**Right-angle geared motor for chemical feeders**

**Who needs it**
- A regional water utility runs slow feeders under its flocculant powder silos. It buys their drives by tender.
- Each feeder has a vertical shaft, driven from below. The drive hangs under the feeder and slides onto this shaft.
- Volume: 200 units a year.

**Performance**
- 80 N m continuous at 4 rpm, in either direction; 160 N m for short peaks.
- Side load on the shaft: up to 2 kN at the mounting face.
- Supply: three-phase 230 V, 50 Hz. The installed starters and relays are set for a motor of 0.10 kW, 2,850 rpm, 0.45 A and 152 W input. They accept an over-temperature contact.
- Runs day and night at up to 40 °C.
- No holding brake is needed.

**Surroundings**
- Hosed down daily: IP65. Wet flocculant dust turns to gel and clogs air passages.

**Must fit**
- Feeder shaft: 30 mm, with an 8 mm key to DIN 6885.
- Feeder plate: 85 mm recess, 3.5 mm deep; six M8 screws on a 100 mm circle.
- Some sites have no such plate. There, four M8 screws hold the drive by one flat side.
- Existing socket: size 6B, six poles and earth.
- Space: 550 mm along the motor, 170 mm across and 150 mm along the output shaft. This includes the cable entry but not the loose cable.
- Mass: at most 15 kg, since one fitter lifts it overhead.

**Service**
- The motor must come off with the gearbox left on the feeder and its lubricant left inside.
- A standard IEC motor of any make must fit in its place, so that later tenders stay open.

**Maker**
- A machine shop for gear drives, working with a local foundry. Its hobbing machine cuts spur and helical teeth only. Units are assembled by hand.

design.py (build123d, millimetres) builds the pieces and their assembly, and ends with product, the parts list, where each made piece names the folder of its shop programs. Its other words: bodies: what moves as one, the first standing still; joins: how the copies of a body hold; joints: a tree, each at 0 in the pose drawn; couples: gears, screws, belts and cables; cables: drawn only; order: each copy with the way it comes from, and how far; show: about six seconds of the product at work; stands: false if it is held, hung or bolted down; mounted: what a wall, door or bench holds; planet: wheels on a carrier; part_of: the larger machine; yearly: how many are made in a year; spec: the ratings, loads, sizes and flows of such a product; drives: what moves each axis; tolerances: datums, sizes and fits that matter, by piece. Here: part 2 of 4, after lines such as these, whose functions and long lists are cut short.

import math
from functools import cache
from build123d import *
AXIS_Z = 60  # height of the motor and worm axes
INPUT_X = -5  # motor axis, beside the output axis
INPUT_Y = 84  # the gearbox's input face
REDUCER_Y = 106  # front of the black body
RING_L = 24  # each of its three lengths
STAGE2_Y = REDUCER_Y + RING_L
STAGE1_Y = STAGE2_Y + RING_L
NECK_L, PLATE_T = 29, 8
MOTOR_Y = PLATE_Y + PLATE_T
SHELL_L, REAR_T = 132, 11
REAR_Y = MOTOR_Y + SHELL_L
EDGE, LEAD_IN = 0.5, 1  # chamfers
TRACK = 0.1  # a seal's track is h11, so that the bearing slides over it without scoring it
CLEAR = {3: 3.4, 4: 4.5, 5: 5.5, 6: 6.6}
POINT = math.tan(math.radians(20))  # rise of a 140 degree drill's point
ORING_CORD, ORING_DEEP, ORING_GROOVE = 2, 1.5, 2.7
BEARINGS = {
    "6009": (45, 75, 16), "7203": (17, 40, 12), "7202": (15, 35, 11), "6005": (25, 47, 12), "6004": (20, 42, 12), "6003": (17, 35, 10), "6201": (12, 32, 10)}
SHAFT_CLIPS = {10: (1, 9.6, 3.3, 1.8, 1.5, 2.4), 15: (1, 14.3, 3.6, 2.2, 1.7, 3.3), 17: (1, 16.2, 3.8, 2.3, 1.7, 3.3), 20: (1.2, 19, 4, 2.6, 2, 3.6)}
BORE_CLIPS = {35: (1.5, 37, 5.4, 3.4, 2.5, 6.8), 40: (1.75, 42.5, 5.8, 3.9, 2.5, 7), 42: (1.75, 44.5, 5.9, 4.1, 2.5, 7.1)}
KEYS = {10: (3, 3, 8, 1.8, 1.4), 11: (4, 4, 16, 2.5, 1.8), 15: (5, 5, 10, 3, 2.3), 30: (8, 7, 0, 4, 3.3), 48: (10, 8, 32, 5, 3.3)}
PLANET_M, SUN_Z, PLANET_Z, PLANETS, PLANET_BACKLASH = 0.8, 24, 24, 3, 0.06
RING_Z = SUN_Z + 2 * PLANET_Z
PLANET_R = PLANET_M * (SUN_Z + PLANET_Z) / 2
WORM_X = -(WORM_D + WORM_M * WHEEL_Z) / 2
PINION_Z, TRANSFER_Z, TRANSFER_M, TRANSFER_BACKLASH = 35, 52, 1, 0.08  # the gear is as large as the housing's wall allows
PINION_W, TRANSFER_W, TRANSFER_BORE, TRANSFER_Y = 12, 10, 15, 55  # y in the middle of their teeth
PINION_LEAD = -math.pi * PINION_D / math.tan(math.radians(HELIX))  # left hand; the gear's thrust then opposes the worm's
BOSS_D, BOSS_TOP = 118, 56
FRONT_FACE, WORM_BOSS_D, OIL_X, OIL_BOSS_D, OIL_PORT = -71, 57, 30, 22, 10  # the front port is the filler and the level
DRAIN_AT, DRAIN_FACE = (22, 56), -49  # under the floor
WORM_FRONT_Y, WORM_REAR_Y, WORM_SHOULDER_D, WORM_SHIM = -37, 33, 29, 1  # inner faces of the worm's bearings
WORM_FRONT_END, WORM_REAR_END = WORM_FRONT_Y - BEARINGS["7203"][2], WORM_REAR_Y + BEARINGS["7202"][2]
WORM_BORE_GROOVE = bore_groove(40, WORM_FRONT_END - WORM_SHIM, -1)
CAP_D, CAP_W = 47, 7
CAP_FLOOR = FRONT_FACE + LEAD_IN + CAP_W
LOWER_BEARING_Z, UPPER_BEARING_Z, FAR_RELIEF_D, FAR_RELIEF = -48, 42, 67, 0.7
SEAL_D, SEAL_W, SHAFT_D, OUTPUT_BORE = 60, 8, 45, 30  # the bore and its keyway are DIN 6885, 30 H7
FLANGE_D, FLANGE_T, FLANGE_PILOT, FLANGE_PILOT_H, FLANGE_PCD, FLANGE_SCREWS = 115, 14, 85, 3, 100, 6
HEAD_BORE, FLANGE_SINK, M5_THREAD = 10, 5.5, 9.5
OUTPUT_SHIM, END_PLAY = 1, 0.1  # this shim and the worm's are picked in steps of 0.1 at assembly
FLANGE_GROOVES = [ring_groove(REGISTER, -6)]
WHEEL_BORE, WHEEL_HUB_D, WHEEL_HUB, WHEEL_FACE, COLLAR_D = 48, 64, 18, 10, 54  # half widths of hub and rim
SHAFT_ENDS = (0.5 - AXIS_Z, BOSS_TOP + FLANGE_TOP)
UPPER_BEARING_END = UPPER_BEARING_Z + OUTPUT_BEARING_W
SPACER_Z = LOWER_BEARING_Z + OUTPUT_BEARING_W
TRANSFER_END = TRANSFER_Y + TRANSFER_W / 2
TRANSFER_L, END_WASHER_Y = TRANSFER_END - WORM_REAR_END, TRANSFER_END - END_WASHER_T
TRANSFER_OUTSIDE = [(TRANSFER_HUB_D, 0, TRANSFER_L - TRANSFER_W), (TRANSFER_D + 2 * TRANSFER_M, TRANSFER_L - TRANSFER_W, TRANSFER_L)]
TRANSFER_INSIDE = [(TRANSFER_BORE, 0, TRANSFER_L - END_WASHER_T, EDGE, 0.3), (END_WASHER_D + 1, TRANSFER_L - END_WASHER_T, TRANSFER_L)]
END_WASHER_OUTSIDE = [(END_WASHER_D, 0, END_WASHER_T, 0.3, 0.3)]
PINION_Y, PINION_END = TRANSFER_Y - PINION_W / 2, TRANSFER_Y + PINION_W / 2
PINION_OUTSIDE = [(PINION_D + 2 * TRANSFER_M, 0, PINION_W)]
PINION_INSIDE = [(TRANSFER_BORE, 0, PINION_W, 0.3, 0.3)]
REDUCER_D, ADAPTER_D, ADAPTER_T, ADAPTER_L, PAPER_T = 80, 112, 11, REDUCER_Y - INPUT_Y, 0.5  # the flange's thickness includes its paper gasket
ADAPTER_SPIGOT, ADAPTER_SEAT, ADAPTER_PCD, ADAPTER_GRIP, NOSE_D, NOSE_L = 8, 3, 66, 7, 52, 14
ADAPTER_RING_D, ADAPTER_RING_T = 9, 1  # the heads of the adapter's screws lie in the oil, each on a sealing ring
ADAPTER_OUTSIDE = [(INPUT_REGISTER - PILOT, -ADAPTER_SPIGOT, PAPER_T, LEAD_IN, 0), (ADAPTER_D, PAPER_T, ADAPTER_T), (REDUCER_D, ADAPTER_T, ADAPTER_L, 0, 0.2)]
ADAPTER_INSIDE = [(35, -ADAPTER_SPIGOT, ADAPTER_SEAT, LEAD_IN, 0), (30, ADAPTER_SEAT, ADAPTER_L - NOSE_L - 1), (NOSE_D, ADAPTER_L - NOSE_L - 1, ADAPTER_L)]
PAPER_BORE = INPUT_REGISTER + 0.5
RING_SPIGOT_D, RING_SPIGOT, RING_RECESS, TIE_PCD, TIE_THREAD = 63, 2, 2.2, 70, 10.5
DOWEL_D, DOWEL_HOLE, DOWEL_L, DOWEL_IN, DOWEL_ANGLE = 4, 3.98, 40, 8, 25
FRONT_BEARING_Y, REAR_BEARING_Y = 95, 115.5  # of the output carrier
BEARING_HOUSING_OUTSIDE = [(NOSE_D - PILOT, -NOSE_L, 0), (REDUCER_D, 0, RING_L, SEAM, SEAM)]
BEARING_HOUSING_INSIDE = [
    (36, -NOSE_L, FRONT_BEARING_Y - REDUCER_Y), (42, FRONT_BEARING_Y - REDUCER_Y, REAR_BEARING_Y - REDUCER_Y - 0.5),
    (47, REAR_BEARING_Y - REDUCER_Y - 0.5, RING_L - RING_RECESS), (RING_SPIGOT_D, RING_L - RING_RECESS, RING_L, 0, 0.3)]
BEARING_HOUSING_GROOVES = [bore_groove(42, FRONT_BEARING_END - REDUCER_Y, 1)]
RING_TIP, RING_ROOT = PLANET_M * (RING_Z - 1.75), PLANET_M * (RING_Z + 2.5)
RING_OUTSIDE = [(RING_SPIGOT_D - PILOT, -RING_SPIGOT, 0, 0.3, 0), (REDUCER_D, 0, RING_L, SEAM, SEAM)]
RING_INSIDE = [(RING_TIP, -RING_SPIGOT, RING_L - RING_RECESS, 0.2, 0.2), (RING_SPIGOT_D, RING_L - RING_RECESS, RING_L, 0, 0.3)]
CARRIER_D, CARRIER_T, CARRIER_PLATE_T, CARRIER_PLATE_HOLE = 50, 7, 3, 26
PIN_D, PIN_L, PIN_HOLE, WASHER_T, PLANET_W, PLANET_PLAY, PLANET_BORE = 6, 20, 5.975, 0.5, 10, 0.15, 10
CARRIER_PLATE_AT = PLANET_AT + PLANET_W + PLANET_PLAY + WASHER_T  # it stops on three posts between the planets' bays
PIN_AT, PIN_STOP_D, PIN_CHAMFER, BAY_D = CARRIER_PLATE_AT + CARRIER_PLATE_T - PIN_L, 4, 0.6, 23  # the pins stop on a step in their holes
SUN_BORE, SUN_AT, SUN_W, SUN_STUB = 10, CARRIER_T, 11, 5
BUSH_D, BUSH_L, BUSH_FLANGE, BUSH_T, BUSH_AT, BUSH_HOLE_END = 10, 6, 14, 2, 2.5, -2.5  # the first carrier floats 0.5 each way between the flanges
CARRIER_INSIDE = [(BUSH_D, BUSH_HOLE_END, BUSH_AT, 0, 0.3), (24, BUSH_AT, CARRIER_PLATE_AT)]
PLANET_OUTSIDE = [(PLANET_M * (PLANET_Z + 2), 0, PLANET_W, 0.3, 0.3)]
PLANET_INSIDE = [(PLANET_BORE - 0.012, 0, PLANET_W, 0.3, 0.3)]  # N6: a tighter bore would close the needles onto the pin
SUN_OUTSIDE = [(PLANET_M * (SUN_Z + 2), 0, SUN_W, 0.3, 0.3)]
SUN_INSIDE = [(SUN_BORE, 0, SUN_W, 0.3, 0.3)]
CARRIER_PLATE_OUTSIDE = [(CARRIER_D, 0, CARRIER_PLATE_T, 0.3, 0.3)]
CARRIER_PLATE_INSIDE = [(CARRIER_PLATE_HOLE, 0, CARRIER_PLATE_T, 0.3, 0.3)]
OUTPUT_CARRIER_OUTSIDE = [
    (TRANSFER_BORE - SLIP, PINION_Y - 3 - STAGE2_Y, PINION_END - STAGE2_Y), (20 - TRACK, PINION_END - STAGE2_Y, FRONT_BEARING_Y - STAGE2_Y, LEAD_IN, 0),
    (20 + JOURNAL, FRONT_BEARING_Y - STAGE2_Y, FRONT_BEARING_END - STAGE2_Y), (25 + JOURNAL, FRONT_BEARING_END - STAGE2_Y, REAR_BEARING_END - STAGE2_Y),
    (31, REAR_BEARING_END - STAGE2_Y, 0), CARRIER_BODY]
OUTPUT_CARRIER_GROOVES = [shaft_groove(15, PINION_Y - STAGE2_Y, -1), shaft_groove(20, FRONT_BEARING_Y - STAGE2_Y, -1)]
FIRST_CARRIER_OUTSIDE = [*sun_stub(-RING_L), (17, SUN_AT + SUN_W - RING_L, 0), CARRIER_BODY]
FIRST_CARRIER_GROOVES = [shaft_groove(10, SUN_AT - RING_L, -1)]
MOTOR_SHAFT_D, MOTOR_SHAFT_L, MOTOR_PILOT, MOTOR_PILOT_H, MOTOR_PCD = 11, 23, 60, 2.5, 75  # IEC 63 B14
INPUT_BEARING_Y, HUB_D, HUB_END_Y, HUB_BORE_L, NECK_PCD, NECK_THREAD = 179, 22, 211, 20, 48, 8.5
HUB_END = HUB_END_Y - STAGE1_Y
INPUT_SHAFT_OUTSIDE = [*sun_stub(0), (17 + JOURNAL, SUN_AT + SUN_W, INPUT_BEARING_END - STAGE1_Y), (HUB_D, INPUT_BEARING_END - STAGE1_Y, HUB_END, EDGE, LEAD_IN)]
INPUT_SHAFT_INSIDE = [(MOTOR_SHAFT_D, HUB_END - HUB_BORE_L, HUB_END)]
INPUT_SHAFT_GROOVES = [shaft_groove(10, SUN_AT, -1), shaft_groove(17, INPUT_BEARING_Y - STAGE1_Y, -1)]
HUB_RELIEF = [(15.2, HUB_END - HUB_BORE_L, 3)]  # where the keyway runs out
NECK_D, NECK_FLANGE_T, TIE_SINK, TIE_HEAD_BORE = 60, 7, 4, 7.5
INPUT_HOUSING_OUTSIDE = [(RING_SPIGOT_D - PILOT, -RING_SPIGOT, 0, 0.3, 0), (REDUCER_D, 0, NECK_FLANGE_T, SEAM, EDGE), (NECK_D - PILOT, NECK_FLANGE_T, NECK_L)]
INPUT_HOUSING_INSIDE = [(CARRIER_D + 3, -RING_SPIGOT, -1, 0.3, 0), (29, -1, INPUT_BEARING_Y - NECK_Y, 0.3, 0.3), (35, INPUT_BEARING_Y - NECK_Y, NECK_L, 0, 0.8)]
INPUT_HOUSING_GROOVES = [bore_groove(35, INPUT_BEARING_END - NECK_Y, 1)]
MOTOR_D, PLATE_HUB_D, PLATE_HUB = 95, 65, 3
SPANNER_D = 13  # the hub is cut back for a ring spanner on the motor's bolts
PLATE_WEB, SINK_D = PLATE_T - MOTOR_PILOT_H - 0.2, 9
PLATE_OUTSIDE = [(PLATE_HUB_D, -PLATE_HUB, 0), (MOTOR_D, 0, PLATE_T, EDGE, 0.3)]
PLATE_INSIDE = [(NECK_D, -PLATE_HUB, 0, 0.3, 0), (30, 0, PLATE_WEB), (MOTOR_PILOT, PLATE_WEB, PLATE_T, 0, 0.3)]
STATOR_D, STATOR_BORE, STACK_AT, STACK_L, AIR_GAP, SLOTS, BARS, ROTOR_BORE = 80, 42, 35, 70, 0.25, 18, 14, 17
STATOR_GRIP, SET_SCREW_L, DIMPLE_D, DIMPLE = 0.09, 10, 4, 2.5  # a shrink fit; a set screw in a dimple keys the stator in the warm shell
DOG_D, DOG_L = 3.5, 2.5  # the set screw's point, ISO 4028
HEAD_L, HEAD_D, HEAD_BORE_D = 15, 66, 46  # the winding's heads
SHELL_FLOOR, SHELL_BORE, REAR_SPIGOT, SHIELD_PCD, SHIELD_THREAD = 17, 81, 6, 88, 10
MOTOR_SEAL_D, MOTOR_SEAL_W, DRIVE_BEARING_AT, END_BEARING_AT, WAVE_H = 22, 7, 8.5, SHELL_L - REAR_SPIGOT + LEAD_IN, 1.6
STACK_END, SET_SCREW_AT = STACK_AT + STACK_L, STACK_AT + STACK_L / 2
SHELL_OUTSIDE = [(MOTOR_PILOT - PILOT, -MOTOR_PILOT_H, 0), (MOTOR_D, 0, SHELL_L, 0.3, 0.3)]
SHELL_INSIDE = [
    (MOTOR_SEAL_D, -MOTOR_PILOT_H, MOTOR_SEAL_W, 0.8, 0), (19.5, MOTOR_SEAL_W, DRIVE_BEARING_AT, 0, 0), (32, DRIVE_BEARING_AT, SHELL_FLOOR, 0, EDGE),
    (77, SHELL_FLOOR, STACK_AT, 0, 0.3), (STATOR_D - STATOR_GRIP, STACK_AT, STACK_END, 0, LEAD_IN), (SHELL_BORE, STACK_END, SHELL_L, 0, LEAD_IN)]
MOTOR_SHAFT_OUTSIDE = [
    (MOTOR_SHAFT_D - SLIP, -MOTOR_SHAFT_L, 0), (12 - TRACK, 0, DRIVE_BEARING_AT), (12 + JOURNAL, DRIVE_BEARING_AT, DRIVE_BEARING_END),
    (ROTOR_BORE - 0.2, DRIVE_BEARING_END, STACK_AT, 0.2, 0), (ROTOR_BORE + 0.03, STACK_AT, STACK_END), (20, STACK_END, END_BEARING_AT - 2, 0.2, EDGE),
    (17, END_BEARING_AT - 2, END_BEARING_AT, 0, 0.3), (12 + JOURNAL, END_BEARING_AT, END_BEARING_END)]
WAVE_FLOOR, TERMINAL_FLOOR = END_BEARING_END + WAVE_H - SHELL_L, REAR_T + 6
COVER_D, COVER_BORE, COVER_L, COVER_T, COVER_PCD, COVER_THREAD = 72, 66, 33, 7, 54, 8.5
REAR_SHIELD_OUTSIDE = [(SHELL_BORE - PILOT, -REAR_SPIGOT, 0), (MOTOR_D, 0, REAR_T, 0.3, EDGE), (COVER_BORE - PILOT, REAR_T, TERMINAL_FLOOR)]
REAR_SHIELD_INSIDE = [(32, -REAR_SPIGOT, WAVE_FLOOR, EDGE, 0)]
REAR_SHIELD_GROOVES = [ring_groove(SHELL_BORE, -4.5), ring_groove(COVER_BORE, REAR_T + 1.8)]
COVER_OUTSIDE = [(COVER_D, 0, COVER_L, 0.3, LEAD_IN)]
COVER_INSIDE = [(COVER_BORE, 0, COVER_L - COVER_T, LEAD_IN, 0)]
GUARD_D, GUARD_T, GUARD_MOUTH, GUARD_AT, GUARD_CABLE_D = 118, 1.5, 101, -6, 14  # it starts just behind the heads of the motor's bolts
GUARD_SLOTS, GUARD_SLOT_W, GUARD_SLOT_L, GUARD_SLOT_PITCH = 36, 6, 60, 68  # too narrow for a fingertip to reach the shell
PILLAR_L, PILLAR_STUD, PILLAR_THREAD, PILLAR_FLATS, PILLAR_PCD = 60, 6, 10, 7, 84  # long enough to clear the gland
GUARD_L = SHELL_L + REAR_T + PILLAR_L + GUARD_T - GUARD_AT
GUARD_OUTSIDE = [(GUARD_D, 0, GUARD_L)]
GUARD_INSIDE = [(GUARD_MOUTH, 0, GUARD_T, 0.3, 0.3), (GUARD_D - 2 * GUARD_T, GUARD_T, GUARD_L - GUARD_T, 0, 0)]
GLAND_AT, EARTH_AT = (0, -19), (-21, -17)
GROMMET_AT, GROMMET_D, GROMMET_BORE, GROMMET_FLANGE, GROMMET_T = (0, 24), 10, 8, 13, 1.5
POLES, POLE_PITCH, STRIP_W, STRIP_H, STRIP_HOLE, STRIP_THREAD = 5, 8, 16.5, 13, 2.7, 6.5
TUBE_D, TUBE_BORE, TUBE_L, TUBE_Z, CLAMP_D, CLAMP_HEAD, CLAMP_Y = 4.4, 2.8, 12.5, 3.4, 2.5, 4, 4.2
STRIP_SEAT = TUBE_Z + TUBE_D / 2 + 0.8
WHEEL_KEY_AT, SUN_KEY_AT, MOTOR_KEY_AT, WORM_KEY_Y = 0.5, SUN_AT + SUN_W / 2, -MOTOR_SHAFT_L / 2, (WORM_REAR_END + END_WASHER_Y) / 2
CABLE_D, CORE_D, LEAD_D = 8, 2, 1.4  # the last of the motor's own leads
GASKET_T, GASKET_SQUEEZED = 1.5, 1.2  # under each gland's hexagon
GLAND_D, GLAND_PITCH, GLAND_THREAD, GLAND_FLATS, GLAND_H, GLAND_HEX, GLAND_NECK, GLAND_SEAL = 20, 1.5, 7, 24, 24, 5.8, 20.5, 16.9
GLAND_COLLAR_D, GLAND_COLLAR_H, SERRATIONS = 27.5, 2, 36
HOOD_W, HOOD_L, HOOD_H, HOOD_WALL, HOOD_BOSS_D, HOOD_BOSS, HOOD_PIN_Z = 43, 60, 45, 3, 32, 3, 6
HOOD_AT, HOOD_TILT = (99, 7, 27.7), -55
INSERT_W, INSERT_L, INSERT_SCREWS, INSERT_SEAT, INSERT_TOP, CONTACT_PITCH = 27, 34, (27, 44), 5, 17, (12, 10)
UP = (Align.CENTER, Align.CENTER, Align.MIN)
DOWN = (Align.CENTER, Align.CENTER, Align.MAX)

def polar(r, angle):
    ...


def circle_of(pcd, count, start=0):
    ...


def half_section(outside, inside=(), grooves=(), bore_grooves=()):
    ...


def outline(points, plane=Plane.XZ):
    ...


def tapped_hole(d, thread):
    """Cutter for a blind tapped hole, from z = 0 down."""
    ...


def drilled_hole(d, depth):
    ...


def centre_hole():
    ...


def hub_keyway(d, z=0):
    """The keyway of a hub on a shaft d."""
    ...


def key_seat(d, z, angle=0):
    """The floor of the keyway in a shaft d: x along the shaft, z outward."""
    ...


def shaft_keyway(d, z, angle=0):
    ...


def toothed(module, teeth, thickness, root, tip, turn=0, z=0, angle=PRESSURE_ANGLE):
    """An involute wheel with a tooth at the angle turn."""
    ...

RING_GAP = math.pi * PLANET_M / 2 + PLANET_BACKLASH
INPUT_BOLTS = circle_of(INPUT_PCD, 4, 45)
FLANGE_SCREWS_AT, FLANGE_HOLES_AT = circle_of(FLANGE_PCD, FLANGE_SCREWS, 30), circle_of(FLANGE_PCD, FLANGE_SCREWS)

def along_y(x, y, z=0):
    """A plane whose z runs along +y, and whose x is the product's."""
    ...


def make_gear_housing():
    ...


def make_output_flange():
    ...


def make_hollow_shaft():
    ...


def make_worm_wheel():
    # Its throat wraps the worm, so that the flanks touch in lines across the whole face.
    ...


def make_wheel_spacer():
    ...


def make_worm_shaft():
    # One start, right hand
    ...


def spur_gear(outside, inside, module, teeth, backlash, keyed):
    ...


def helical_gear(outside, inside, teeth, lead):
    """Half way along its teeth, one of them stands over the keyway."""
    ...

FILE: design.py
def make_transfer_gear():
    return helical_gear(TRANSFER_OUTSIDE, TRANSFER_INSIDE, TRANSFER_Z, -PINION_LEAD * TRANSFER_Z / PINION_Z)


def make_transfer_pinion():
    return helical_gear(PINION_OUTSIDE, PINION_INSIDE, PINION_Z, PINION_LEAD)


def make_end_washer():
    with BuildPart() as washer:
        revolve(half_section(END_WASHER_OUTSIDE), Axis.Z)
        Hole(CLEAR[5] / 2)
    return washer.part


# ================================================================ planetary reducer
ADAPTER_SCREWS_AT, TIES_AT, NECK_SCREWS_AT = circle_of(ADAPTER_PCD, 4, 45), circle_of(TIE_PCD, 4), circle_of(NECK_PCD, 4)
DOWEL_AT, PINS_AT, MOTOR_BOLTS = polar(TIE_PCD / 2, DOWEL_ANGLE), circle_of(2 * PLANET_R, PLANETS), circle_of(MOTOR_PCD, 4, 45)
DOWEL_CLEAR, PIN_MOUTH = DOWEL_D + 0.3, PIN_D + 0.6


def on_top(points, z):
    return [Location((x, y, z)) for x, y in points]


def from_below(points, z):
    return [Location((x, y, z), (180, 0, 0)) for x, y in points]


def make_gearbox_adapter():
    with BuildPart() as adapter:
        revolve(half_section(ADAPTER_OUTSIDE, ADAPTER_INSIDE), Axis.Z)
        with Locations(*from_below(INPUT_BOLTS, PAPER_T)):
            Hole(CLEAR[6] / 2, ADAPTER_T)
        with Locations(*from_below(ADAPTER_SCREWS_AT, -ADAPTER_SPIGOT)):
            CounterBoreHole(CLEAR[5] / 2, HEAD_BORE / 2, ADAPTER_SPIGOT + ADAPTER_L - ADAPTER_GRIP, ADAPTER_SPIGOT + ADAPTER_L)
    return adapter.part


def make_adapter_gasket():
    with BuildPart() as gasket:
        with BuildSketch():
            Circle(ADAPTER_D / 2)
            Circle(PAPER_BORE / 2, mode=Mode.SUBTRACT)
            with Locations(*INPUT_BOLTS):
                Circle(CLEAR[6] / 2, mode=Mode.SUBTRACT)
        extrude(amount=PAPER_T)
    return gasket.part


def make_bearing_housing():
    with BuildPart() as housing:
        revolve(half_section(BEARING_HOUSING_OUTSIDE, BEARING_HOUSING_INSIDE, (), BEARING_HOUSING_GROOVES), Axis.Z)
        with Locations(*from_below(ADAPTER_SCREWS_AT, 0)):
            add(tapped_hole(5, M5_THREAD), mode=Mode.SUBTRACT)
        with Locations(*on_top(TIES_AT, RING_L)):
            add(tapped_hole(4, TIE_THREAD), mode=Mode.SUBTRACT)
        with Locations((*DOWEL_AT, RING_L)):
            add(drilled_hole(DOWEL_HOLE, DOWEL_IN + 1), mode=Mode.SUBTRACT)
    return housing.part


def make_ring_gear():
    with BuildPart() as ring:
        revolve(half_section(RING_OUTSIDE, RING_INSIDE), Axis.Z)
        extrude(toothed(PLANET_M, RING_Z, RING_GAP, RING_TIP / 2 - 0.1, RING_ROOT / 2, 180 / RING_Z, -RING_SPIGOT), amount=RING_L, mode=Mode.SUBTRACT)
        with Locations(*on_top(TIES_AT, RING_L)):
            Hole(CLEAR[4] / 2, RING_L)
        with Locations((*DOWEL_AT, RING_L)):
            Hole(DOWEL_CLEAR / 2, RING_L)
    return ring.part


def carrier(outside, grooves, keyway):
    with BuildPart(mode=Mode.PRIVATE) as body:
        revolve(half_section(outside, CARRIER_INSIDE, grooves), Axis.Z)
        with Locations((0, 0, BUSH_HOLE_END)):
            Cone(0, BUSH_D / 2 - 0.5, (BUSH_D / 2 - 0.5) * POINT, align=DOWN, mode=Mode.SUBTRACT)
        with Locations(*on_top(PINS_AT, CARRIER_T)):
            Cylinder(BAY_D / 2, CARRIER_PLATE_AT, align=UP, mode=Mode.SUBTRACT)
            CounterSinkHole(PIN_HOLE / 2, PIN_MOUTH / 2, CARRIER_T - PIN_AT, 90)
            Hole(PIN_STOP_D / 2, CARRIER_T)
        extrude(keyway, amount=10, mode=Mode.SUBTRACT)
    return body.part


def make_output_carrier():
    with BuildPart() as body:
        add(carrier(OUTPUT_CARRIER_OUTSIDE, OUTPUT_CARRIER_GROOVES, shaft_keyway(TRANSFER_BORE, TRANSFER_Y - STAGE2_Y)))
        with Locations(*from_below([(0, 0)], OUTPUT_CARRIER_OUTSIDE[0][1])):
            add(centre_hole(), mode=Mode.SUBTRACT)
    return body.part


def make_first_carrier():
    return carrier(FIRST_CARRIER_OUTSIDE, FIRST_CARRIER_GROOVES, shaft_keyway(SUN_BORE, SUN_KEY_AT - RING_L))


def make_carrier_plate():
    with BuildPart() as plate:
        revolve(half_section(CARRIER_PLATE_OUTSIDE, CARRIER_PLATE_INSIDE), Axis.Z)
        with Locations(*from_below(PINS_AT, 0)):
            CounterSinkHole(PIN_HOLE / 2, PIN_MOUTH / 2, CARRIER_PLATE_T, 90)
    return plate.part


def make_sun_gear():
    return spur_gear(SUN_OUTSIDE, SUN_INSIDE, PLANET_M, SUN_Z, PLANET_BACKLASH, keyed=True)


def make_planet_gear():
    return spur_gear(PLANET_OUTSIDE, PLANET_INSIDE, PLANET_M, PLANET_Z, PLANET_BACKLASH, keyed=False)


def make_input_shaft():
    with BuildPart() as shaft:
        revolve(half_section(INPUT_SHAFT_OUTSIDE, INPUT_SHAFT_INSIDE, INPUT_SHAFT_GROOVES, HUB_RELIEF), Axis.Z)
        with Locations((0, 0, HUB_END - HUB_BORE_L)):
            Cone(0, MOTOR_SHAFT_D / 2 - 0.5, (MOTOR_SHAFT_D / 2 - 0.5) * POINT, align=DOWN, mode=Mode.SUBTRACT)
        extrude(hub_keyway(MOTOR_SHAFT_D, HUB_END), amount=1 - HUB_BORE_L, mode=Mode.SUBTRACT)
        extrude(shaft_keyway(SUN_BORE, SUN_KEY_AT), amount=10, mode=Mode.SUBTRACT)
    return shaft.part


def make_input_housing():
    with BuildPart() as housing:
        revolve(half_section(INPUT_HOUSING_OUTSIDE, INPUT_HOUSING_INSIDE, (), INPUT_HOUSING_GROOVES), Axis.Z)
        with Locations(*on_top(TIES_AT, NECK_FLANGE_T)):
            CounterBoreHole(CLEAR[4] / 2, TIE_HEAD_BORE / 2, TIE_SINK, NECK_FLANGE_T)
        with Locations(*on_top(NECK_SCREWS_AT, NECK_L)):
            add(tapped_hole(4, NECK_THREAD), mode=Mode.SUBTRACT)
    return housing.part


def make_motor_plate():
    with BuildPart() as plate:
        revolve(half_section(PLATE_OUTSIDE, PLATE_INSIDE), Axis.Z)
        with Locations(*on_top(MOTOR_BOLTS, PLATE_T)):
            Hole(CLEAR[5] / 2, PLATE_T)
        with Locations(*MOTOR_BOLTS):
            Cylinder(SPANNER_D / 2, PLATE_HUB, align=DOWN, mode=Mode.SUBTRACT)
        with Locations(*on_top(NECK_SCREWS_AT, PLATE_WEB)):
            Cylinder(CLEAR[4] / 2, PLATE_WEB, align=DOWN, mode=Mode.SUBTRACT)
            Cone(0, SINK_D / 2, SINK_D / 2, align=DOWN, mode=Mode.SUBTRACT)
    return plate.part


# ================================================================ motor
SHIELD_SCREWS_AT, COVER_SCREWS_AT = circle_of(SHIELD_PCD, 4, 45), circle_of(COVER_PCD, 2)
PILLARS_AT = circle_of(PILLAR_PCD, 4)
COVER_RING_D, COVER_RING_T = 8, 1  # sealing rings under the cover's screws
POLES_X = [POLE_PITCH * (k - POLES // 2) for k in range(POLES)]
STRIP_SCREWS_AT = [(side * 1.5 * POLE_PITCH, 0) for side in (-1, 1)]
CLAMPS_AT = [(x, side * CLAMP_Y) for x in POLES_X for side in (-1, 1)]
SPLICE_D, SPLICE_H, SPLICE_ANGLE, SPLICE_RADII = 2.8, 3, 130, (24.5, 28, 31.5)
SWITCH_D, SWITCH_H, SWITCH_PIN_D, SWITCH_PIN_L, SWITCH_R, SWITCH_ANGLE = 9, 4, 1.5, 4, 28, 25
SWITCH_PINS = [Location((x, 4, SWITCH_H / 2), (-90, 0, 0)) for x in (2, -2)]


def underside(r, z):
    """On the underside of a motor piece, with z outward."""
    return Location((0, r, z), (-90, 0, 0))


def make_motor_shell():
    with BuildPart() as shell:
        revolve(half_section(SHELL_OUTSIDE, SHELL_INSIDE), Axis.Z)
        with Locations(*from_below(MOTOR_BOLTS, 0)):
            add(tapped_hole(5, M5_THREAD), mode=Mode.SUBTRACT)
        with Locations(*on_top(SHIELD_SCREWS_AT, SHELL_L)):
            add(tapped_hole(3, SHIELD_THREAD), mode=Mode.SUBTRACT)
        with Locations(underside(MOTOR_D / 2, SET_SCREW_AT)):  # M5
            Hole(2.5, SET_SCREW_L + 1)
    return shell.part


def make_rear_shield():
    with BuildPart() as shield:
        revolve(half_section(REAR_SHIELD_OUTSIDE, REAR_SHIELD_INSIDE, REAR_SHIELD_GROOVES), Axis.Z)
        with Locations(*on_top(SHIELD_SCREWS_AT, REAR_T)):
            Hole(CLEAR[3] / 2, REAR_T)
        with Locations((*GROMMET_AT, TERMINAL_FLOOR)):
            CounterSinkHole(GROMMET_D / 2, GROMMET_D / 2 + EDGE, TERMINAL_FLOOR + REAR_SPIGOT, 90)
        with Locations(*on_top(PILLARS_AT, REAR_T)):  # blind, so that no water gets in
            add(tapped_hole(4, PILLAR_STUD + 0.5), mode=Mode.SUBTRACT)
        for points, d, depth in ([*COVER_SCREWS_AT, EARTH_AT], 4, COVER_THREAD), (STRIP_SCREWS_AT, 2.5, STRIP_THREAD):
            with Locations(*on_top(points, TERMINAL_FLOOR)):
                add(tapped_hole(d, depth), mode=Mode.SUBTRACT)
    return shield.part


def make_terminal_cover():
    with BuildPart() as cover:
        revolve(half_section(COVER_OUTSIDE, COVER_INSIDE), Axis.Z)
        with Locations(*on_top(COVER_SCREWS_AT, COVER_L)):
            Hole(CLEAR[4] / 2, COVER_T)
        with Locations((*GLAND_AT, COVER_L)):  # M20 x 1.5
            Hole(GLAND_D / 2, COVER_T)
    return cover.part


def make_motor_guard():
    with BuildPart() as guard:
        revolve(half_section(GUARD_OUTSIDE, GUARD_INSIDE), Axis.Z)
        with Locations(*[(0, 0, GUARD_L / 2 + k * GUARD_SLOT_PITCH) for k in (-1, 0, 1)]), PolarLocations(GUARD_D / 2, GUARD_SLOTS):
            Box(4 * GUARD_T, GUARD_SLOT_W, GUARD_SLOT_L, mode=Mode.SUBTRACT)
        with Locations(*on_top(PILLARS_AT, GUARD_L)):
            Hole(CLEAR[4] / 2, GUARD_T)
        with Locations((*GLAND_AT, GUARD_L)):  # the cable's way out
            Hole(GUARD_CABLE_D / 2, GUARD_T)
    return guard.part


def make_motor_shaft():
    with BuildPart() as shaft:
        revolve(half_section(MOTOR_SHAFT_OUTSIDE), Axis.Z)
        extrude(shaft_keyway(MOTOR_SHAFT_D, MOTOR_KEY_AT), amount=10, mode=Mode.SUBTRACT)
        with Locations(*from_below([(0, 0)], -MOTOR_SHAFT_L)):
            add(centre_hole(), mode=Mode.SUBTRACT)
    return shaft.part


def stator_slots(liner):
    with BuildSketch(mode=Mode.PRIVATE) as slots:
        with PolarLocations(0, SLOTS, 180 / SLOTS):
            Polygon((HEAD_BORE_D / 2 + 0.3 + liner, liner - 2.2), (31 - liner, liner - 3.5), (31 - liner, 3.5 - liner), (HEAD_BORE_D / 2 + 0.3 + liner, 2.2 - liner), align=None)
    return slots.sketch


def make_stator_core():
    with BuildPart() as core:
        with BuildSketch():
            Circle(STATOR_D / 2)
            Circle(STATOR_BORE / 2, mode=Mode.SUBTRACT)
            add(stator_slots(0), mode=Mode.SUBTRACT)
            with PolarLocations(STATOR_BORE / 2 + 1, SLOTS, 180 / SLOTS):  # the slots' mouths
                Rectangle(4, 1.8, mode=Mode.SUBTRACT)
        extrude(amount=STACK_L)
        with Locations(underside(STATOR_D / 2, SET_SCREW_AT - STACK_AT)):  # drilled through the shell's tapped hole
            Hole(DIMPLE_D / 2, DIMPLE)
    return core.part


def make_stator_winding():
    with BuildPart() as winding:
        with BuildSketch(Plane.XZ) as heads:
            with Locations(*[((HEAD_D + HEAD_BORE_D) / 4, STACK_L / 2 + side * (STACK_L + HEAD_L + 2) / 2) for side in (-1, 1)]):
                RectangleRounded((HEAD_D - HEAD_BORE_D) / 2, HEAD_L - 2, 3.5)
        revolve(axis=Axis.Z)
        extrude(Pos(0, 0, -6) * stator_slots(0.2), amount=STACK_L + 12)
        with Locations(*[(*polar(r, SPLICE_ANGLE), STACK_L + HEAD_L + SPLICE_H) for r in SPLICE_RADII]):  # sleeved splices of the leads U, V and W
            Cylinder(SPLICE_D / 2, SPLICE_H + 5, align=DOWN)
    return winding.part


def rotor_bars():
    # The bars have no skew
    with BuildSketch(mode=Mode.PRIVATE) as bars:
        with PolarLocations(STATOR_BORE / 2 - 4.2, BARS):
            SlotOverall(6, 3)
    return bars.sketch


def make_rotor_core():
    with BuildPart() as core:
        with BuildSketch():
            Circle(STATOR_BORE / 2 - AIR_GAP)
            Circle(ROTOR_BORE / 2, mode=Mode.SUBTRACT)
            add(rotor_bars(), mode=Mode.SUBTRACT)
        extrude(amount=STACK_L)
    return core.part


def make_rotor_cage():
    with BuildPart() as cage:
        extrude(rotor_bars(), amount=STACK_L)
        with BuildSketch(Plane.XZ):  # end rings
            with Locations(*[(STATOR_BORE / 2 - 4.8, STACK_L / 2 + side * (STACK_L + 7) / 2) for side in (-1, 1)]):
                Rectangle(8.4, 7)
        revolve(axis=Axis.Z)
    return cage.part


def make_thermal_switch():
    with BuildPart() as switch:
        Cylinder(SWITCH_D / 2, SWITCH_H, align=UP)
        fillet(switch.edges().sort_by(Axis.Z)[-1], 1)
        with Locations(*SWITCH_PINS):
            Hole(SWITCH_PIN_D / 2, 2)
    return switch.part


def make_switch_terminal():
    with BuildPart() as terminal:
        revolve(half_section([(SWITCH_PIN_D, -2, SWITCH_PIN_L, 0, 0.2)]), Axis.Z)
    return terminal.part


def make_lead_grommet():
    length = TERMINAL_FLOOR + REAR_SPIGOT
    with BuildPart() as grommet:
        revolve(half_section([(GROMMET_D, -length, 0, 0.3, 0), (GROMMET_FLANGE, 0, GROMMET_T, 0, EDGE)], [(GROMMET_BORE, -length, GROMMET_T, 0.4, 0.8)]), Axis.Z)
    return grommet.part


def make_terminal_strip_housing():
    with BuildPart() as housing:
        Box(POLES * POLE_PITCH - 3, STRIP_HOLE + 2.4, 2.5, align=UP)
        with GridLocations(POLE_PITCH, 1, POLES, 1):
            Box(POLE_PITCH - 1, STRIP_W, STRIP_SEAT, align=UP)
        with Locations(*CLAMPS_AT):
            Cylinder(CLAMP_HEAD / 2 + 1.05, STRIP_H, align=UP)
        with GridLocations(POLE_PITCH, 1, POLES - 1, 1):
            Hole(STRIP_HOLE / 2)
        with Locations(*[along_y(x, 0, TUBE_Z) for x in POLES_X]):
            Hole(TUBE_D / 2 + 0.03)
        with Locations(*on_top(CLAMPS_AT, STRIP_H)):
            CounterBoreHole(CLAMP_D / 2 + 0.5, CLAMP_HEAD / 2 + 0.25, STRIP_H - TUBE_Z - TUBE_D / 2, STRIP_H - TUBE_Z)
    return housing.part


def make_terminal_strip_tubes():
    with BuildPart() as tubes:
        with Locations(*[along_y(x, 0, TUBE_Z) for x in POLES_X]):
            Cylinder(TUBE_D / 2, TUBE_L)
            Hole(TUBE_BORE / 2)
        with Locations(*on_top(CLAMPS_AT, TUBE_Z)):
            Cylinder(CLAMP_D / 2 + 0.03, TUBE_D, align=UP, mode=Mode.SUBTRACT)
    return tubes.part


def make_terminal_strip_screws():
    top = STRIP_H - 1.5
    with BuildPart() as screws:
        with Locations(*on_top(CLAMPS_AT, top)):
            Cylinder(CLAMP_D / 2, top - TUBE_Z - TUBE_BORE / 2, align=DOWN)
            Cylinder(CLAMP_HEAD / 2, 0.7 * CLAMP_D, align=DOWN)
            Box(CLAMP_HEAD + 1, 0.8, 1.8, mode=Mode.SUBTRACT)
    return screws.part


# ================================================================ standard parts
def make_sealed_inner_ring(name):
    d, outer, width = BEARINGS[name]
    with BuildPart() as ring:
        Cylinder(d / 2 + 0.16 * (outer - d), width, align=UP)
        Hole(d / 2)
    return ring.part

def make_sealed_outer_ring(name):
    d, outer, width = BEARINGS[name]
    with BuildPart() as ring:
        Cylinder(outer / 2, width, align=UP)
        Hole(d / 2 + 0.16 * (outer - d) + 0.05)
        with Locations((0, 0, 0), (0, 0, width)):  # the seals lie below the faces
            Cylinder(outer / 2 - 0.16 * (outer - d), 0.6, mode=Mode.SUBTRACT)
    return ring.part


def make_open_ring(name, outer_ring, shields=False):
    d, outer, width = BEARINGS[name]
    ball, land = 0.28 * (outer - d), 0.15 * (outer - d)
    with BuildPart() as ring:
        with BuildSketch(Plane.XZ) as section:
            with Locations((outer / 2 - land if outer_ring else d / 2, 0)):
                Rectangle(land, width, align=(Align.MIN, Align.MIN))
            fillet(section.vertices().group_by(Axis.X)[-1 if outer_ring else 0], 0.6)
            with Locations(((outer + d) / 4, width / 2)):
                Circle(ball / 2 + 0.02, mode=Mode.SUBTRACT)
            if shields:  # they stand clear of the inner ring, and don't drag
                with Locations((d / 2 + land + 0.2, 0.6), (d / 2 + land + 0.2, width - 0.6)):
                    Rectangle((outer - d) / 2 - 2 * land, 0.3, align=(Align.MIN, Align.CENTER))
        revolve(axis=Axis.Z)
    return ring.part


def make_balls(name, count):
    d, outer, width = BEARINGS[name]
    with BuildPart() as balls:
        with BuildSketch(Plane.XZ):  # the cage
            with Locations(((outer + d) / 4, width / 2)):
                Rectangle(0.1 * (outer - d), 1.4)
        revolve(axis=Axis.Z)
        with Locations((0, 0, width / 2)), PolarLocations((outer + d) / 4, count, 180 / count):
            Sphere(0.14 * (outer - d))
    return balls.part


NEEDLE_L, NEEDLE_D, NEEDLES, NEEDLE_WALL, CUP_OVERSIZE = 9, 1.5, 12, 0.5, 0.02  # HK0609; the cup as sold, before the bore sizes it


def make_needle_cup():
    with BuildPart() as cup:
        Cylinder((PLANET_BORE + CUP_OVERSIZE) / 2, NEEDLE_L)
        fillet(cup.edges().filter_by(GeomType.CIRCLE), 0.8 * NEEDLE_WALL)
        Cylinder(PLANET_BORE / 2 - NEEDLE_WALL, NEEDLE_L - 2 * NEEDLE_WALL, mode=Mode.SUBTRACT)
        Cylinder(PIN_D / 2 + 0.2 * NEEDLE_D, NEEDLE_L, mode=Mode.SUBTRACT)
    return cup.part


def make_needles():
    middle, room = (PIN_D + NEEDLE_D) / 2, NEEDLE_L - 2 * NEEDLE_WALL
    with BuildPart() as needles:
        Cylinder(middle + 0.25 * NEEDLE_D, room - 0.2)  # the cage
        Cylinder(middle - 0.2 * NEEDLE_D, room, mode=Mode.SUBTRACT)
        with PolarLocations(middle, NEEDLES):
            Cylinder(NEEDLE_D / 2 - 0.01, room - 0.4 * NEEDLE_D - 0.6)
    return needles.part


def make_shaft_seal(d, outer, width, dust_lip=False):
    """Its air side lies on z = 0; the lips are drawn as they sit on a track d."""
    r, h = d / 2, (outer - d) / 2
    ring = [(0.93, 0), (1, 0.1), (1, 0.9), (0.93, 1), (0.76, 1), (0.72, 0.95), (0.72, 0.28)]
    lip = [(0.3, 0.28), (0.25, 0.42), (0.3, 0.56), (0.3, 0.76), (0.36, 0.8), (0.36, 0.88), (0.3, 0.95), (0.23, 0.95), (0, 0.72), (0.205, 0.28), (0.22, 0)]
    with BuildPart() as seal:
        with BuildSketch(Plane.XZ):
            with BuildLine():
                Polyline(*[(r + a * h, b * width) for a, b in ring], *[(r + a * width, b * width) for a, b in lip], close=True)
            make_face()
            with Locations((r + 0.34 * width, 0.66 * width)):
                Circle(0.07 * width)  # the garter spring
            if dust_lip:
                with BuildLine():
                    Polyline(*[(r + a * width, b * width) for a, b in [(0.25, 0.02), (0.25, 0.2), (0, 0.1), (0, 0.04)]], close=True)
                make_face()
        revolve(axis=Axis.Z)
    return seal.part


def make_end_cap(d, width):
    with BuildPart() as cap:
        revolve(half_section([(d, 0, width)], [(d - 4, 2, width)]), Axis.Z)
    return cap.part


def make_o_ring(groove):
    with BuildPart() as ring:
        Torus((groove[0] + ORING_CORD) / 2, ORING_CORD / 2)
    return ring.part


def make_washer(bore, d, thickness):
    with BuildPart() as washer:
        Cylinder(d / 2, thickness, align=UP)
        Hole(bore / 2)
    return washer.part


SPRING_WASHER_T = 0.9  # DIN 127 B, M4, pressed flat


def make_spring_washer():
    with BuildPart() as washer:
        add(make_washer(4.1, 7.6, SPRING_WASHER_T))
        Box(4, 0.4, 2, align=(Align.MAX, Align.CENTER, Align.MIN), mode=Mode.SUBTRACT)
    return washer.part


def make_wave_washer(bore=26.4, d=31.6, thickness=0.4):
    # It is 3 high when free, and is drawn 0.3 into the shield that it presses on.
    wave, turns = (WAVE_H + 0.3 - thickness) / 2, range(0, 360, 10)
    rims = [Edge.make_spline([(*polar(r, a), wave + wave * math.cos(math.radians(3 * a))) for a in turns], periodic=True) for r in (bore / 2, d / 2)]
    with BuildPart() as washer:
        extrude(Face.make_surface_from_curves(*rims), amount=thickness, dir=(0, 0, 1))
    return washer.part


def make_bush():
    with BuildPart() as bush:
        revolve(half_section([(BUSH_D, BUSH_T - BUSH_L, 0, 0.3, 0), (BUSH_FLANGE, 0, BUSH_T, 0, 0)], [(PIN_D, BUSH_T - BUSH_L, BUSH_T, 0.3, 0.3)]), Axis.Z)
    return bush.part


def make_pin(d, length, lead_in):
    with BuildPart() as pin:
        Cylinder(d / 2, length, align=UP)
        chamfer(pin.edges().filter_by(GeomType.CIRCLE), lead_in)
    return pin.part


def make_key(d):
    width, height, length, *_ = KEYS[d]
    with BuildPart() as key:
        with BuildSketch():
            SlotOverall(length, width)
        extrude(amount=height)
        chamfer(key.edges().group_by(Axis.Z)[0] + key.edges().group_by(Axis.Z)[-1], 0.2)
    return key.part


def make_shaft_circlip(d):
    thickness, groove, lug, back, hole, gap = SHAFT_CLIPS[d]
    inner, across = groove / 2, gap / 2 + hole
    with BuildPart() as ring:
        with BuildSketch():
            with Locations((0, 0.2 * back)):
                Circle(inner + 0.8 * back)
            with Locations((-across, -0.6 * inner), (across, -0.6 * inner)):
                Rectangle(2 * hole, inner + lug, align=(Align.CENTER, Align.MAX))
            Circle(inner + lug, mode=Mode.INTERSECT)
            Circle(inner, mode=Mode.SUBTRACT)
            Rectangle(gap, inner + 2 * lug, align=(Align.CENTER, Align.MAX), mode=Mode.SUBTRACT)
            down = math.sqrt((inner + lug - hole) ** 2 - across**2)
            with Locations((-across, -down), (across, -down)):
                Circle(hole / 2, mode=Mode.SUBTRACT)
        extrude(amount=thickness)
    return ring.part


def make_bore_circlip(d):
    thickness, groove, lug, back, hole, gap = BORE_CLIPS[d]
    outer = groove / 2
    reach, across = outer - lug + hole, gap / 2 + hole
    turn = math.asin(across / reach)
    with BuildPart() as ring:
        with BuildSketch():
            Circle(outer + back)
            with Locations((0, -0.2 * back)):
                Circle(outer - 0.8 * back, mode=Mode.SUBTRACT)
            with Locations(Rot(0, 0, math.degrees(turn))), Locations((-gap / 4, -outer)):
                Rectangle(2 * hole + gap / 2, 2 * lug)
            mirror(about=Plane.YZ)
            Circle(outer, mode=Mode.INTERSECT)
            Rectangle(gap, 2 * outer, align=(Align.CENTER, Align.MAX), mode=Mode.SUBTRACT)
            with Locations(*[(side * across, -reach * math.cos(turn)) for side in (-1, 1)]):
                Circle(hole / 2, mode=Mode.SUBTRACT)
        extrude(amount=thickness)
    return ring.part


def shank(d, length):
    return half_section([(d, -length, 0, 0.12 * d, 0)])


def hexagon(flats, z):
    with BuildSketch(Plane.XY.offset(z), mode=Mode.PRIVATE) as sketch:
        RegularPolygon(flats / 2, 6, major_radius=False)
    return sketch.sketch


def make_cap_screw(d, length):
    head, key = {2.5: (4.5, 2), 3: (5.5, 2.5), 4: (7, 3), 5: (8.5, 4)}[d]
    with BuildPart() as screw:
        revolve(half_section([(d, -length, 0, 0.12 * d, 0), (head, 0, d, 0, 0.08 * d)]), Axis.Z)
        extrude(hexagon(key, d), amount=-0.55 * d, mode=Mode.SUBTRACT)
        with Locations((0, 0, 0.45 * d)):  # the socket's floor is a cone
            Cone(0, 0.45 * key, 0.2 * key, align=DOWN, mode=Mode.SUBTRACT)
    return screw.part


def make_set_screw(d, length):
    with BuildPart() as screw:
        revolve(half_section([(DOG_D, -length, DOG_L - length, 0.2, 0), (d, DOG_L - length, 0, (d - DOG_D) / 2, EDGE)]), Axis.Z)
        extrude(hexagon(d / 2, 0), amount=-0.6 * d, mode=Mode.SUBTRACT)
    return screw.part


def make_countersunk_screw(d, length):
    with BuildPart() as screw:
        revolve(shank(d, length), Axis.Z)
        Cone(d / 2, 1.12 * d, 0.62 * d, align=DOWN)
        extrude(hexagon(2.5, 0), amount=-0.44 * d, mode=Mode.SUBTRACT)
    return screw.part


def hexagon_head(flats, z, height):
    with BuildPart(mode=Mode.PRIVATE) as head:
        revolve(half_section([(1.16 * flats, z, z + height, 0.07 * flats, 0.07 * flats)]), Axis.Z)
        extrude(hexagon(flats, z), amount=height, mode=Mode.INTERSECT)
    return head.part


def make_hexagon_bolt(d, length):
    flats, height = {5: (8, 3.5), 6: (10, 4)}[d]
    with BuildPart() as bolt:
        revolve(shank(d, length), Axis.Z)
        add(hexagon_head(flats, 0, height))
    return bolt.part


def make_guard_pillar():
    with BuildPart() as pillar:
        revolve(shank(4, PILLAR_STUD), Axis.Z)
        add(hexagon_head(PILLAR_FLATS, 0, PILLAR_L))
        with Locations((0, 0, PILLAR_L)):
            add(tapped_hole(4, PILLAR_THREAD), mode=Mode.SUBTRACT)
    return pillar.part


def make_oil_plug():
    with BuildPart() as plug:
        revolve(half_section([(OIL_PORT, -8, -1.5, 0.7, 0), (OIL_PORT - 1.6, -1.5, 0), (14, 0, 3, 0, EDGE)]), Axis.Z)
        extrude(hexagon(5, 3), amount=-5, mode=Mode.SUBTRACT)
    return plug.part


LUG_T, LUG_REACH, BARREL_D, BARREL_L = 0.75, 6.2, 3.3, 4.8  # the earth wire's ring terminal


def make_ring_terminal():
    with BuildPart() as terminal:
        with BuildSketch():
            Circle(4)
            Rectangle(LUG_REACH + 0.6, 0.85 * BARREL_D, align=(Align.MIN, Align.CENTER))
            Circle(2.15, mode=Mode.SUBTRACT)
        extrude(amount=LUG_T)
        with BuildSketch(Plane.YZ.offset(LUG_REACH)), Locations((0, BARREL_D / 2)):
            Circle(BARREL_D / 2)
            Circle(CORE_D / 2, mode=Mode.SUBTRACT)
        extrude(amount=BARREL_L)
    return terminal.part


def make_gland_body():
    top = 0.66 * GLAND_H
    with BuildPart() as body:
        revolve(half_section([(GLAND_D, -GLAND_THREAD, 0, 0.7, 0), (GLAND_NECK, 0, top, 0, 0)]), Axis.Z)
        add(hexagon_head(GLAND_FLATS, 0, GLAND_HEX))
        with BuildSketch():  # the serrated collar
            Circle(GLAND_COLLAR_D / 2)
            with PolarLocations(GLAND_COLLAR_D / 2, SERRATIONS):
                RegularPolygon(0.8, 4, mode=Mode.SUBTRACT)
        extrude(amount=GLAND_COLLAR_H)
        Hole(6.9)
        with Locations((0, 0, GLAND_HEX)):
            Cylinder(GLAND_SEAL / 2, top, align=UP, mode=Mode.SUBTRACT)
    return body.part


def make_gland_seal():
    with BuildPart() as seal:
        revolve(outline([(CABLE_D / 2, GLAND_HEX), (GLAND_SEAL / 2, GLAND_HEX), (GLAND_SEAL / 2, 0.7 * GLAND_H), (7.2, 0.93 * GLAND_H), (CABLE_D / 2, 0.97 * GLAND_H)]), Axis.Z)
    return seal.part


def make_gland_nut():
    low, mouth = GLAND_HEX + 1, 7.2
    with BuildPart() as nut:
        add(hexagon_head(GLAND_FLATS, low, 0.68 * GLAND_H - low))
        with Locations((0, 0, low)):
            Cylinder(0.48 * GLAND_FLATS, GLAND_H - low, align=UP)
        fillet(nut.faces().sort_by(Axis.Z)[-1].edges(), 3.8)
        revolve(outline([
            (0, low), (GLAND_NECK / 2, low), (GLAND_NECK / 2, 0.67 * GLAND_H), (GLAND_SEAL / 2, 0.7 * GLAND_H),
            (mouth, 0.93 * GLAND_H), (mouth, GLAND_H), (0, GLAND_H)]), Axis.Z, mode=Mode.SUBTRACT)
    return nut.part


# ================================================================ plug; its mouth lies on z = 0
INSERT_SCREWS_AT = [(u * INSERT_SCREWS[0] / 2, v * INSERT_SCREWS[1] / 2) for u in (-1, 1) for v in (-1, 1)]
CONTACTS_AT = [(u * CONTACT_PITCH[0] / 2, v * CONTACT_PITCH[1]) for u in (-1, 1) for v in (-1, 0, 1)]
PLUG_EARTH_AT = (0, INSERT_L / 2 + 3.5)
HOOD_TOP, INSERT_PLATE_T, INSERT_THREAD, LOCKING_PIN_IN = HOOD_H + HOOD_BOSS, 1.5, 8.5, 2.5


def make_plug_hood():
    with BuildPart() as hood:
        with BuildSketch():
            RectangleRounded(HOOD_W, HOOD_L, 6)
        extrude(amount=HOOD_H, taper=1)
        fillet(hood.faces().sort_by(Axis.Z)[-1].edges(), 4)
        with Locations((0, 0, HOOD_H)):
            Cone(HOOD_BOSS_D / 2, HOOD_BOSS_D / 2 - 1, HOOD_BOSS, align=UP)
        with BuildSketch():
            RectangleRounded(HOOD_W - 2 * HOOD_WALL, HOOD_L - 2 * HOOD_WALL, 3)
        extrude(amount=HOOD_H - HOOD_WALL - 1, taper=1, mode=Mode.SUBTRACT)
        for x, y in INSERT_SCREWS_AT:  # corner posts for the insert
            with Locations((x + math.copysign(1.5, x), y + math.copysign(1.5, y), INSERT_SEAT)):
                Box(9, 9, 12, align=UP)
        with Locations(*from_below(INSERT_SCREWS_AT, INSERT_SEAT)):
            add(tapped_hole(3, INSERT_THREAD), mode=Mode.SUBTRACT)
        with Locations((0, 0, HOOD_TOP)):
            Hole(GLAND_D / 2, HOOD_BOSS + HOOD_WALL + 2)
        with Locations(*LOCKING_PINS):
            Cylinder(2, LOCKING_PIN_IN, align=DOWN, mode=Mode.SUBTRACT)
    return hood.part


LOCKING_PINS = [Location((0, side * HOOD_L / 2, HOOD_PIN_Z), (-90 * side, 0, 0)) for side in (-1, 1)]


def make_locking_pin():
    with BuildPart() as pin:
        revolve(half_section([(4, -LOCKING_PIN_IN, 0, 0, 0), (5, 0, 4, 0, 0), (7, 4, 6, 0.3, 0.8)]), Axis.Z)
    return pin.part


def make_plug_frame():
    with BuildPart() as frame:
        with BuildSketch(Plane.XY.offset(INSERT_SEAT)):
            RectangleRounded(INSERT_SCREWS[0] + 7, INSERT_SCREWS[1] + 7, 3)
            RectangleRounded(INSERT_W, INSERT_L, 1.5, mode=Mode.SUBTRACT)
            with Locations(*INSERT_SCREWS_AT):
                Circle(CLEAR[3] / 2, mode=Mode.SUBTRACT)
        extrude(amount=-INSERT_PLATE_T)
        with Locations((*PLUG_EARTH_AT, INSERT_SEAT)):  # the earth terminal, which also earths the hood
            Box(6, 5, INSERT_TOP + 1 - INSERT_SEAT, align=UP)
        with Locations((*PLUG_EARTH_AT, INSERT_TOP + 1)):
            Hole(CORE_D / 2, 7)
    return frame.part


def make_plug_insert():
    with BuildPart() as insert:
        with BuildSketch(Plane.XY.offset(-12)):
            RectangleRounded(INSERT_W, INSERT_L, 1.5)
        extrude(amount=INSERT_TOP + 12)
        with Locations((0, 0, -12)):  # the shroud round the pins, with its key
            Box(INSERT_W - 3, INSERT_L - 3, 13, align=UP, mode=Mode.SUBTRACT)
            with Locations((INSERT_W / 2 - 2, 5)):
                Box(2, 2, 13, align=UP)
        with Locations(*on_top(CONTACTS_AT, 1)):
            Cylinder(2, INSERT_TOP, align=UP, mode=Mode.SUBTRACT)
    return insert.part


def make_plug_contact():
    with BuildPart() as contact:
        revolve(half_section([(2.5, -10, 1, 0.8, 0), (4, 1, INSERT_TOP + 1, 0, 0.2)], [(CORE_D, INSERT_TOP - 6, INSERT_TOP + 1, 0, 0)]), Axis.Z)
    return contact.part


# ================================================================ places
def on_input(y, turn=0, at=(0, 0)):
    """On the motor's axis, or beside it by at, with the piece's z along +y."""
    return along_y(INPUT_X, y, AXIS_Z).location * Pos(*at) * Rot(0, 0, turn)


def on_worm(y, turn=0):
    return along_y(WORM_X, y, AXIS_Z).location * Rot(0, 0, turn)


def on_output(z, at=(0, 0)):
    return Location((*at, AXIS_Z + z))


FLIP = Rot(180, 0, 0)
STAGES = (STAGE1_Y, STAGE2_Y)
PLANET_PLACES = [(y, at) for y in STAGES for at in PINS_AT]
WINDING_END_Y = MOTOR_Y + STACK_END + HEAD_L
TERMINAL_Y, COVER_END_Y = REAR_Y + TERMINAL_FLOOR, REAR_Y + REAR_T + COVER_L
HOOD_PLACE = Location(HOOD_AT, (HOOD_TILT, 0, 0))
GLAND_SEATS = [on_input(COVER_END_Y, 0, GLAND_AT), HOOD_PLACE * Pos(0, 0, HOOD_TOP)]
GLANDS = [seat * Pos(0, 0, GASKET_SQUEEZED) for seat in GLAND_SEATS]
EARTH_PLACE = on_input(TERMINAL_Y, -25, EARTH_AT)
SWITCH_PLACE = on_input(WINDING_END_Y, SWITCH_ANGLE, polar(SWITCH_R, SWITCH_ANGLE))
OIL_PORTS = [along_y(OIL_X, FRONT_FACE, AXIS_Z).location * FLIP, on_output(DRAIN_FACE, DRAIN_AT) * FLIP]

if __name__ == "__main__":
    ring_gear, sun_gear, planet_gear, carrier_plate = make_ring_gear(), make_sun_gear(), make_planet_gear(), make_carrier_plate()
    motor_rings = [make_open_ring("6201", True, shields=True), make_open_ring("6201", False), make_balls("6201", 7)]
    motor_bearings = [on_input(MOTOR_Y + DRIVE_BEARING_AT), on_input(MOTOR_Y + END_BEARING_AT)]
    output_seal, bush = make_shaft_seal(SHAFT_D - TRACK, SEAL_D, SEAL_W, dust_lip=True), make_bush()
    needle_cup, needles, planet_pin, thrust_washer = make_needle_cup(), make_needles(), make_pin(PIN_D, PIN_L, PIN_CHAMFER), make_washer(PIN_D + 0.1, 12, WASHER_T)
    transfer_key, sun_key, sun_clip = make_key(TRANSFER_BORE), make_key(SUN_BORE), make_shaft_circlip(10)
    m5_screw, reducer_screw, insert_screw = make_cap_screw(5, 16), make_cap_screw(4, 60), make_cap_screw(3, 8)
    shield_screw, cover_screw, strip_screw = make_cap_screw(3, 20), make_cap_screw(4, 35), make_cap_screw(2.5, 12)
    adapter_ring, gland_gasket = make_washer(5.2, ADAPTER_RING_D, ADAPTER_RING_T), make_washer(GLAND_D, GLAND_FLATS, GASKET_T)
    oil_plug, oil_ring = make_oil_plug(), make_washer(OIL_PORT + 0.2, 14, 1)
    adapter_bolt, motor_bolt, plate_screw = make_hexagon_bolt(6, 20), make_hexagon_bolt(5, 16), make_countersunk_screw(4, 12)
    cover_ring, gland_body, gland_seal, gland_nut = make_washer(4.2, COVER_RING_D, COVER_RING_T), make_gland_body(), make_gland_seal(), make_gland_nut()
    locking_pin, contact, switch_terminal = make_locking_pin(), make_plug_contact(), make_switch_terminal()
    guard_pillar, guard_screw = make_guard_pillar(), make_cap_screw(4, 8)

    assembly = Compound(children=[
        on_output(0) * make_gear_housing(),  # Gear housing-1
        on_output(BOSS_TOP) * make_output_flange(),  # Output flange-1
        *[on_output(BOSS_TOP + FLANGE_T - FLANGE_SINK, at) * Rot(0, 0, 30) * m5_screw for at in FLANGE_SCREWS_AT],  # Flange screw
        on_output(0) * Rot(0, 0, 180) * make_hollow_shaft(),  # Hollow shaft-1
        on_output(0) * make_worm_wheel(),  # Worm wheel-1
        on_output(0) * key_seat(WHEEL_BORE, WHEEL_KEY_AT).location * make_key(WHEEL_BORE),  # Wheel key-1
        on_output(SPACER_Z) * make_wheel_spacer(),  # Wheel spacer-1
        on_output(LOWER_BEARING_Z) * make_open_ring("6009", True),  # Output bearing outer ring-1
        on_output(LOWER_BEARING_Z) * make_open_ring("6009", False),  # Output bearing inner ring-1
        on_output(LOWER_BEARING_Z) * make_balls("6009", 13),  # Output bearing balls-1
        on_output(UPPER_BEARING_Z) * make_sealed_outer_ring("6009"),  # Flange bearing outer ring-1
        on_output(UPPER_BEARING_Z) * make_sealed_inner_ring("6009"),  # Flange bearing inner ring-1
        on_output(UPPER_BEARING_END) * make_washer(60, 74.9, OUTPUT_SHIM),  # Output shim-1
        on_output(SHAFT_ENDS[1] - LEAD_IN) * FLIP * output_seal,  # Output seal-1
        on_output(SHAFT_ENDS[0] + LEAD_IN) * output_seal,  # Output seal-2
        on_output(BOSS_TOP + FLANGE_GROOVES[0][1] + ORING_GROOVE / 2) * make_o_ring(FLANGE_GROOVES[0]),  # Flange O-ring-1
        on_worm(0) * make_worm_shaft(),  # Worm shaft-1
        on_worm(WORM_FRONT_END) * make_open_ring("7203", True),  # Worm bearing outer ring-1
        on_worm(WORM_FRONT_END) * make_open_ring("7203", False),  # Worm bearing inner ring-1
        on_worm(WORM_FRONT_END) * make_balls("7203", 10),  # Worm bearing balls-1
        on_worm(WORM_REAR_Y) * make_open_ring("7202", True),  # Rear worm bearing outer ring-1
        on_worm(WORM_REAR_Y) * make_open_ring("7202", False),  # Rear worm bearing inner ring-1
        on_worm(WORM_REAR_Y) * make_balls("7202", 10),  # Rear worm bearing balls-1
        on_worm(WORM_FRONT_END - WORM_SHIM) * make_washer(28, 39.9, WORM_SHIM),  # Worm shim-1
        on_worm(WORM_BORE_GROOVE[1]) * make_bore_circlip(40),  # Worm bore circlip-1
        on_worm(CAP_FLOOR - CAP_W) * make_end_cap(CAP_D, CAP_W),  # End cap-1
        on_worm(WORM_REAR_END) * make_transfer_gear(),  # Transfer gear-1
        on_worm(0) * key_seat(TRANSFER_BORE, WORM_KEY_Y).location * transfer_key,  # Transfer key-1
        on_worm(END_WASHER_Y) * make_end_washer(),  # End washer-1
        on_worm(TRANSFER_END) * make_cap_screw(5, 12),  # Gear screw-1
        on_input(PINION_Y) * make_transfer_pinion(),  # Transfer pinion-1
        on_input(0) * key_seat(TRANSFER_BORE, TRANSFER_Y).location * transfer_key,  # Transfer key-2
        on_input(PINION_Y) * FLIP * make_shaft_circlip(15),  # Gear circlip-1
        *[port * oil_ring for port in OIL_PORTS],  # Oil plug ring
        *[port * Pos(0, 0, 1) * oil_plug for port in OIL_PORTS],  # Oil plug

        on_input(INPUT_Y) * make_adapter_gasket(),  # Adapter gasket-1
        on_input(INPUT_Y) * make_gearbox_adapter(),  # Gearbox adapter-1
        *[on_input(INPUT_Y + ADAPTER_T, 10, at) * adapter_bolt for at in INPUT_BOLTS],  # Adapter bolt
        *[on_input(REDUCER_Y - ADAPTER_GRIP, 0, at) * FLIP * adapter_ring for at in ADAPTER_SCREWS_AT],  # Adapter screw ring
        *[on_input(REDUCER_Y - ADAPTER_GRIP - ADAPTER_RING_T, 0, at) * FLIP * m5_screw for at in ADAPTER_SCREWS_AT],  # Adapter screw
        on_input(INPUT_Y + ADAPTER_SEAT) * FLIP * make_shaft_seal(20 - TRACK, 35, 7),  # Adapter seal-1
        on_input(REDUCER_Y) * make_bearing_housing(),  # Bearing housing-1
        on_input(FRONT_BEARING_Y) * make_sealed_outer_ring("6004"),  # Front carrier bearing outer ring-1
        on_input(FRONT_BEARING_Y) * make_sealed_inner_ring("6004"),  # Front carrier bearing inner ring-1
        on_input(REAR_BEARING_Y) * make_sealed_outer_ring("6005"),  # Rear carrier bearing outer ring-1
        on_input(REAR_BEARING_Y) * make_sealed_inner_ring("6005"),  # Rear carrier bearing inner ring-1
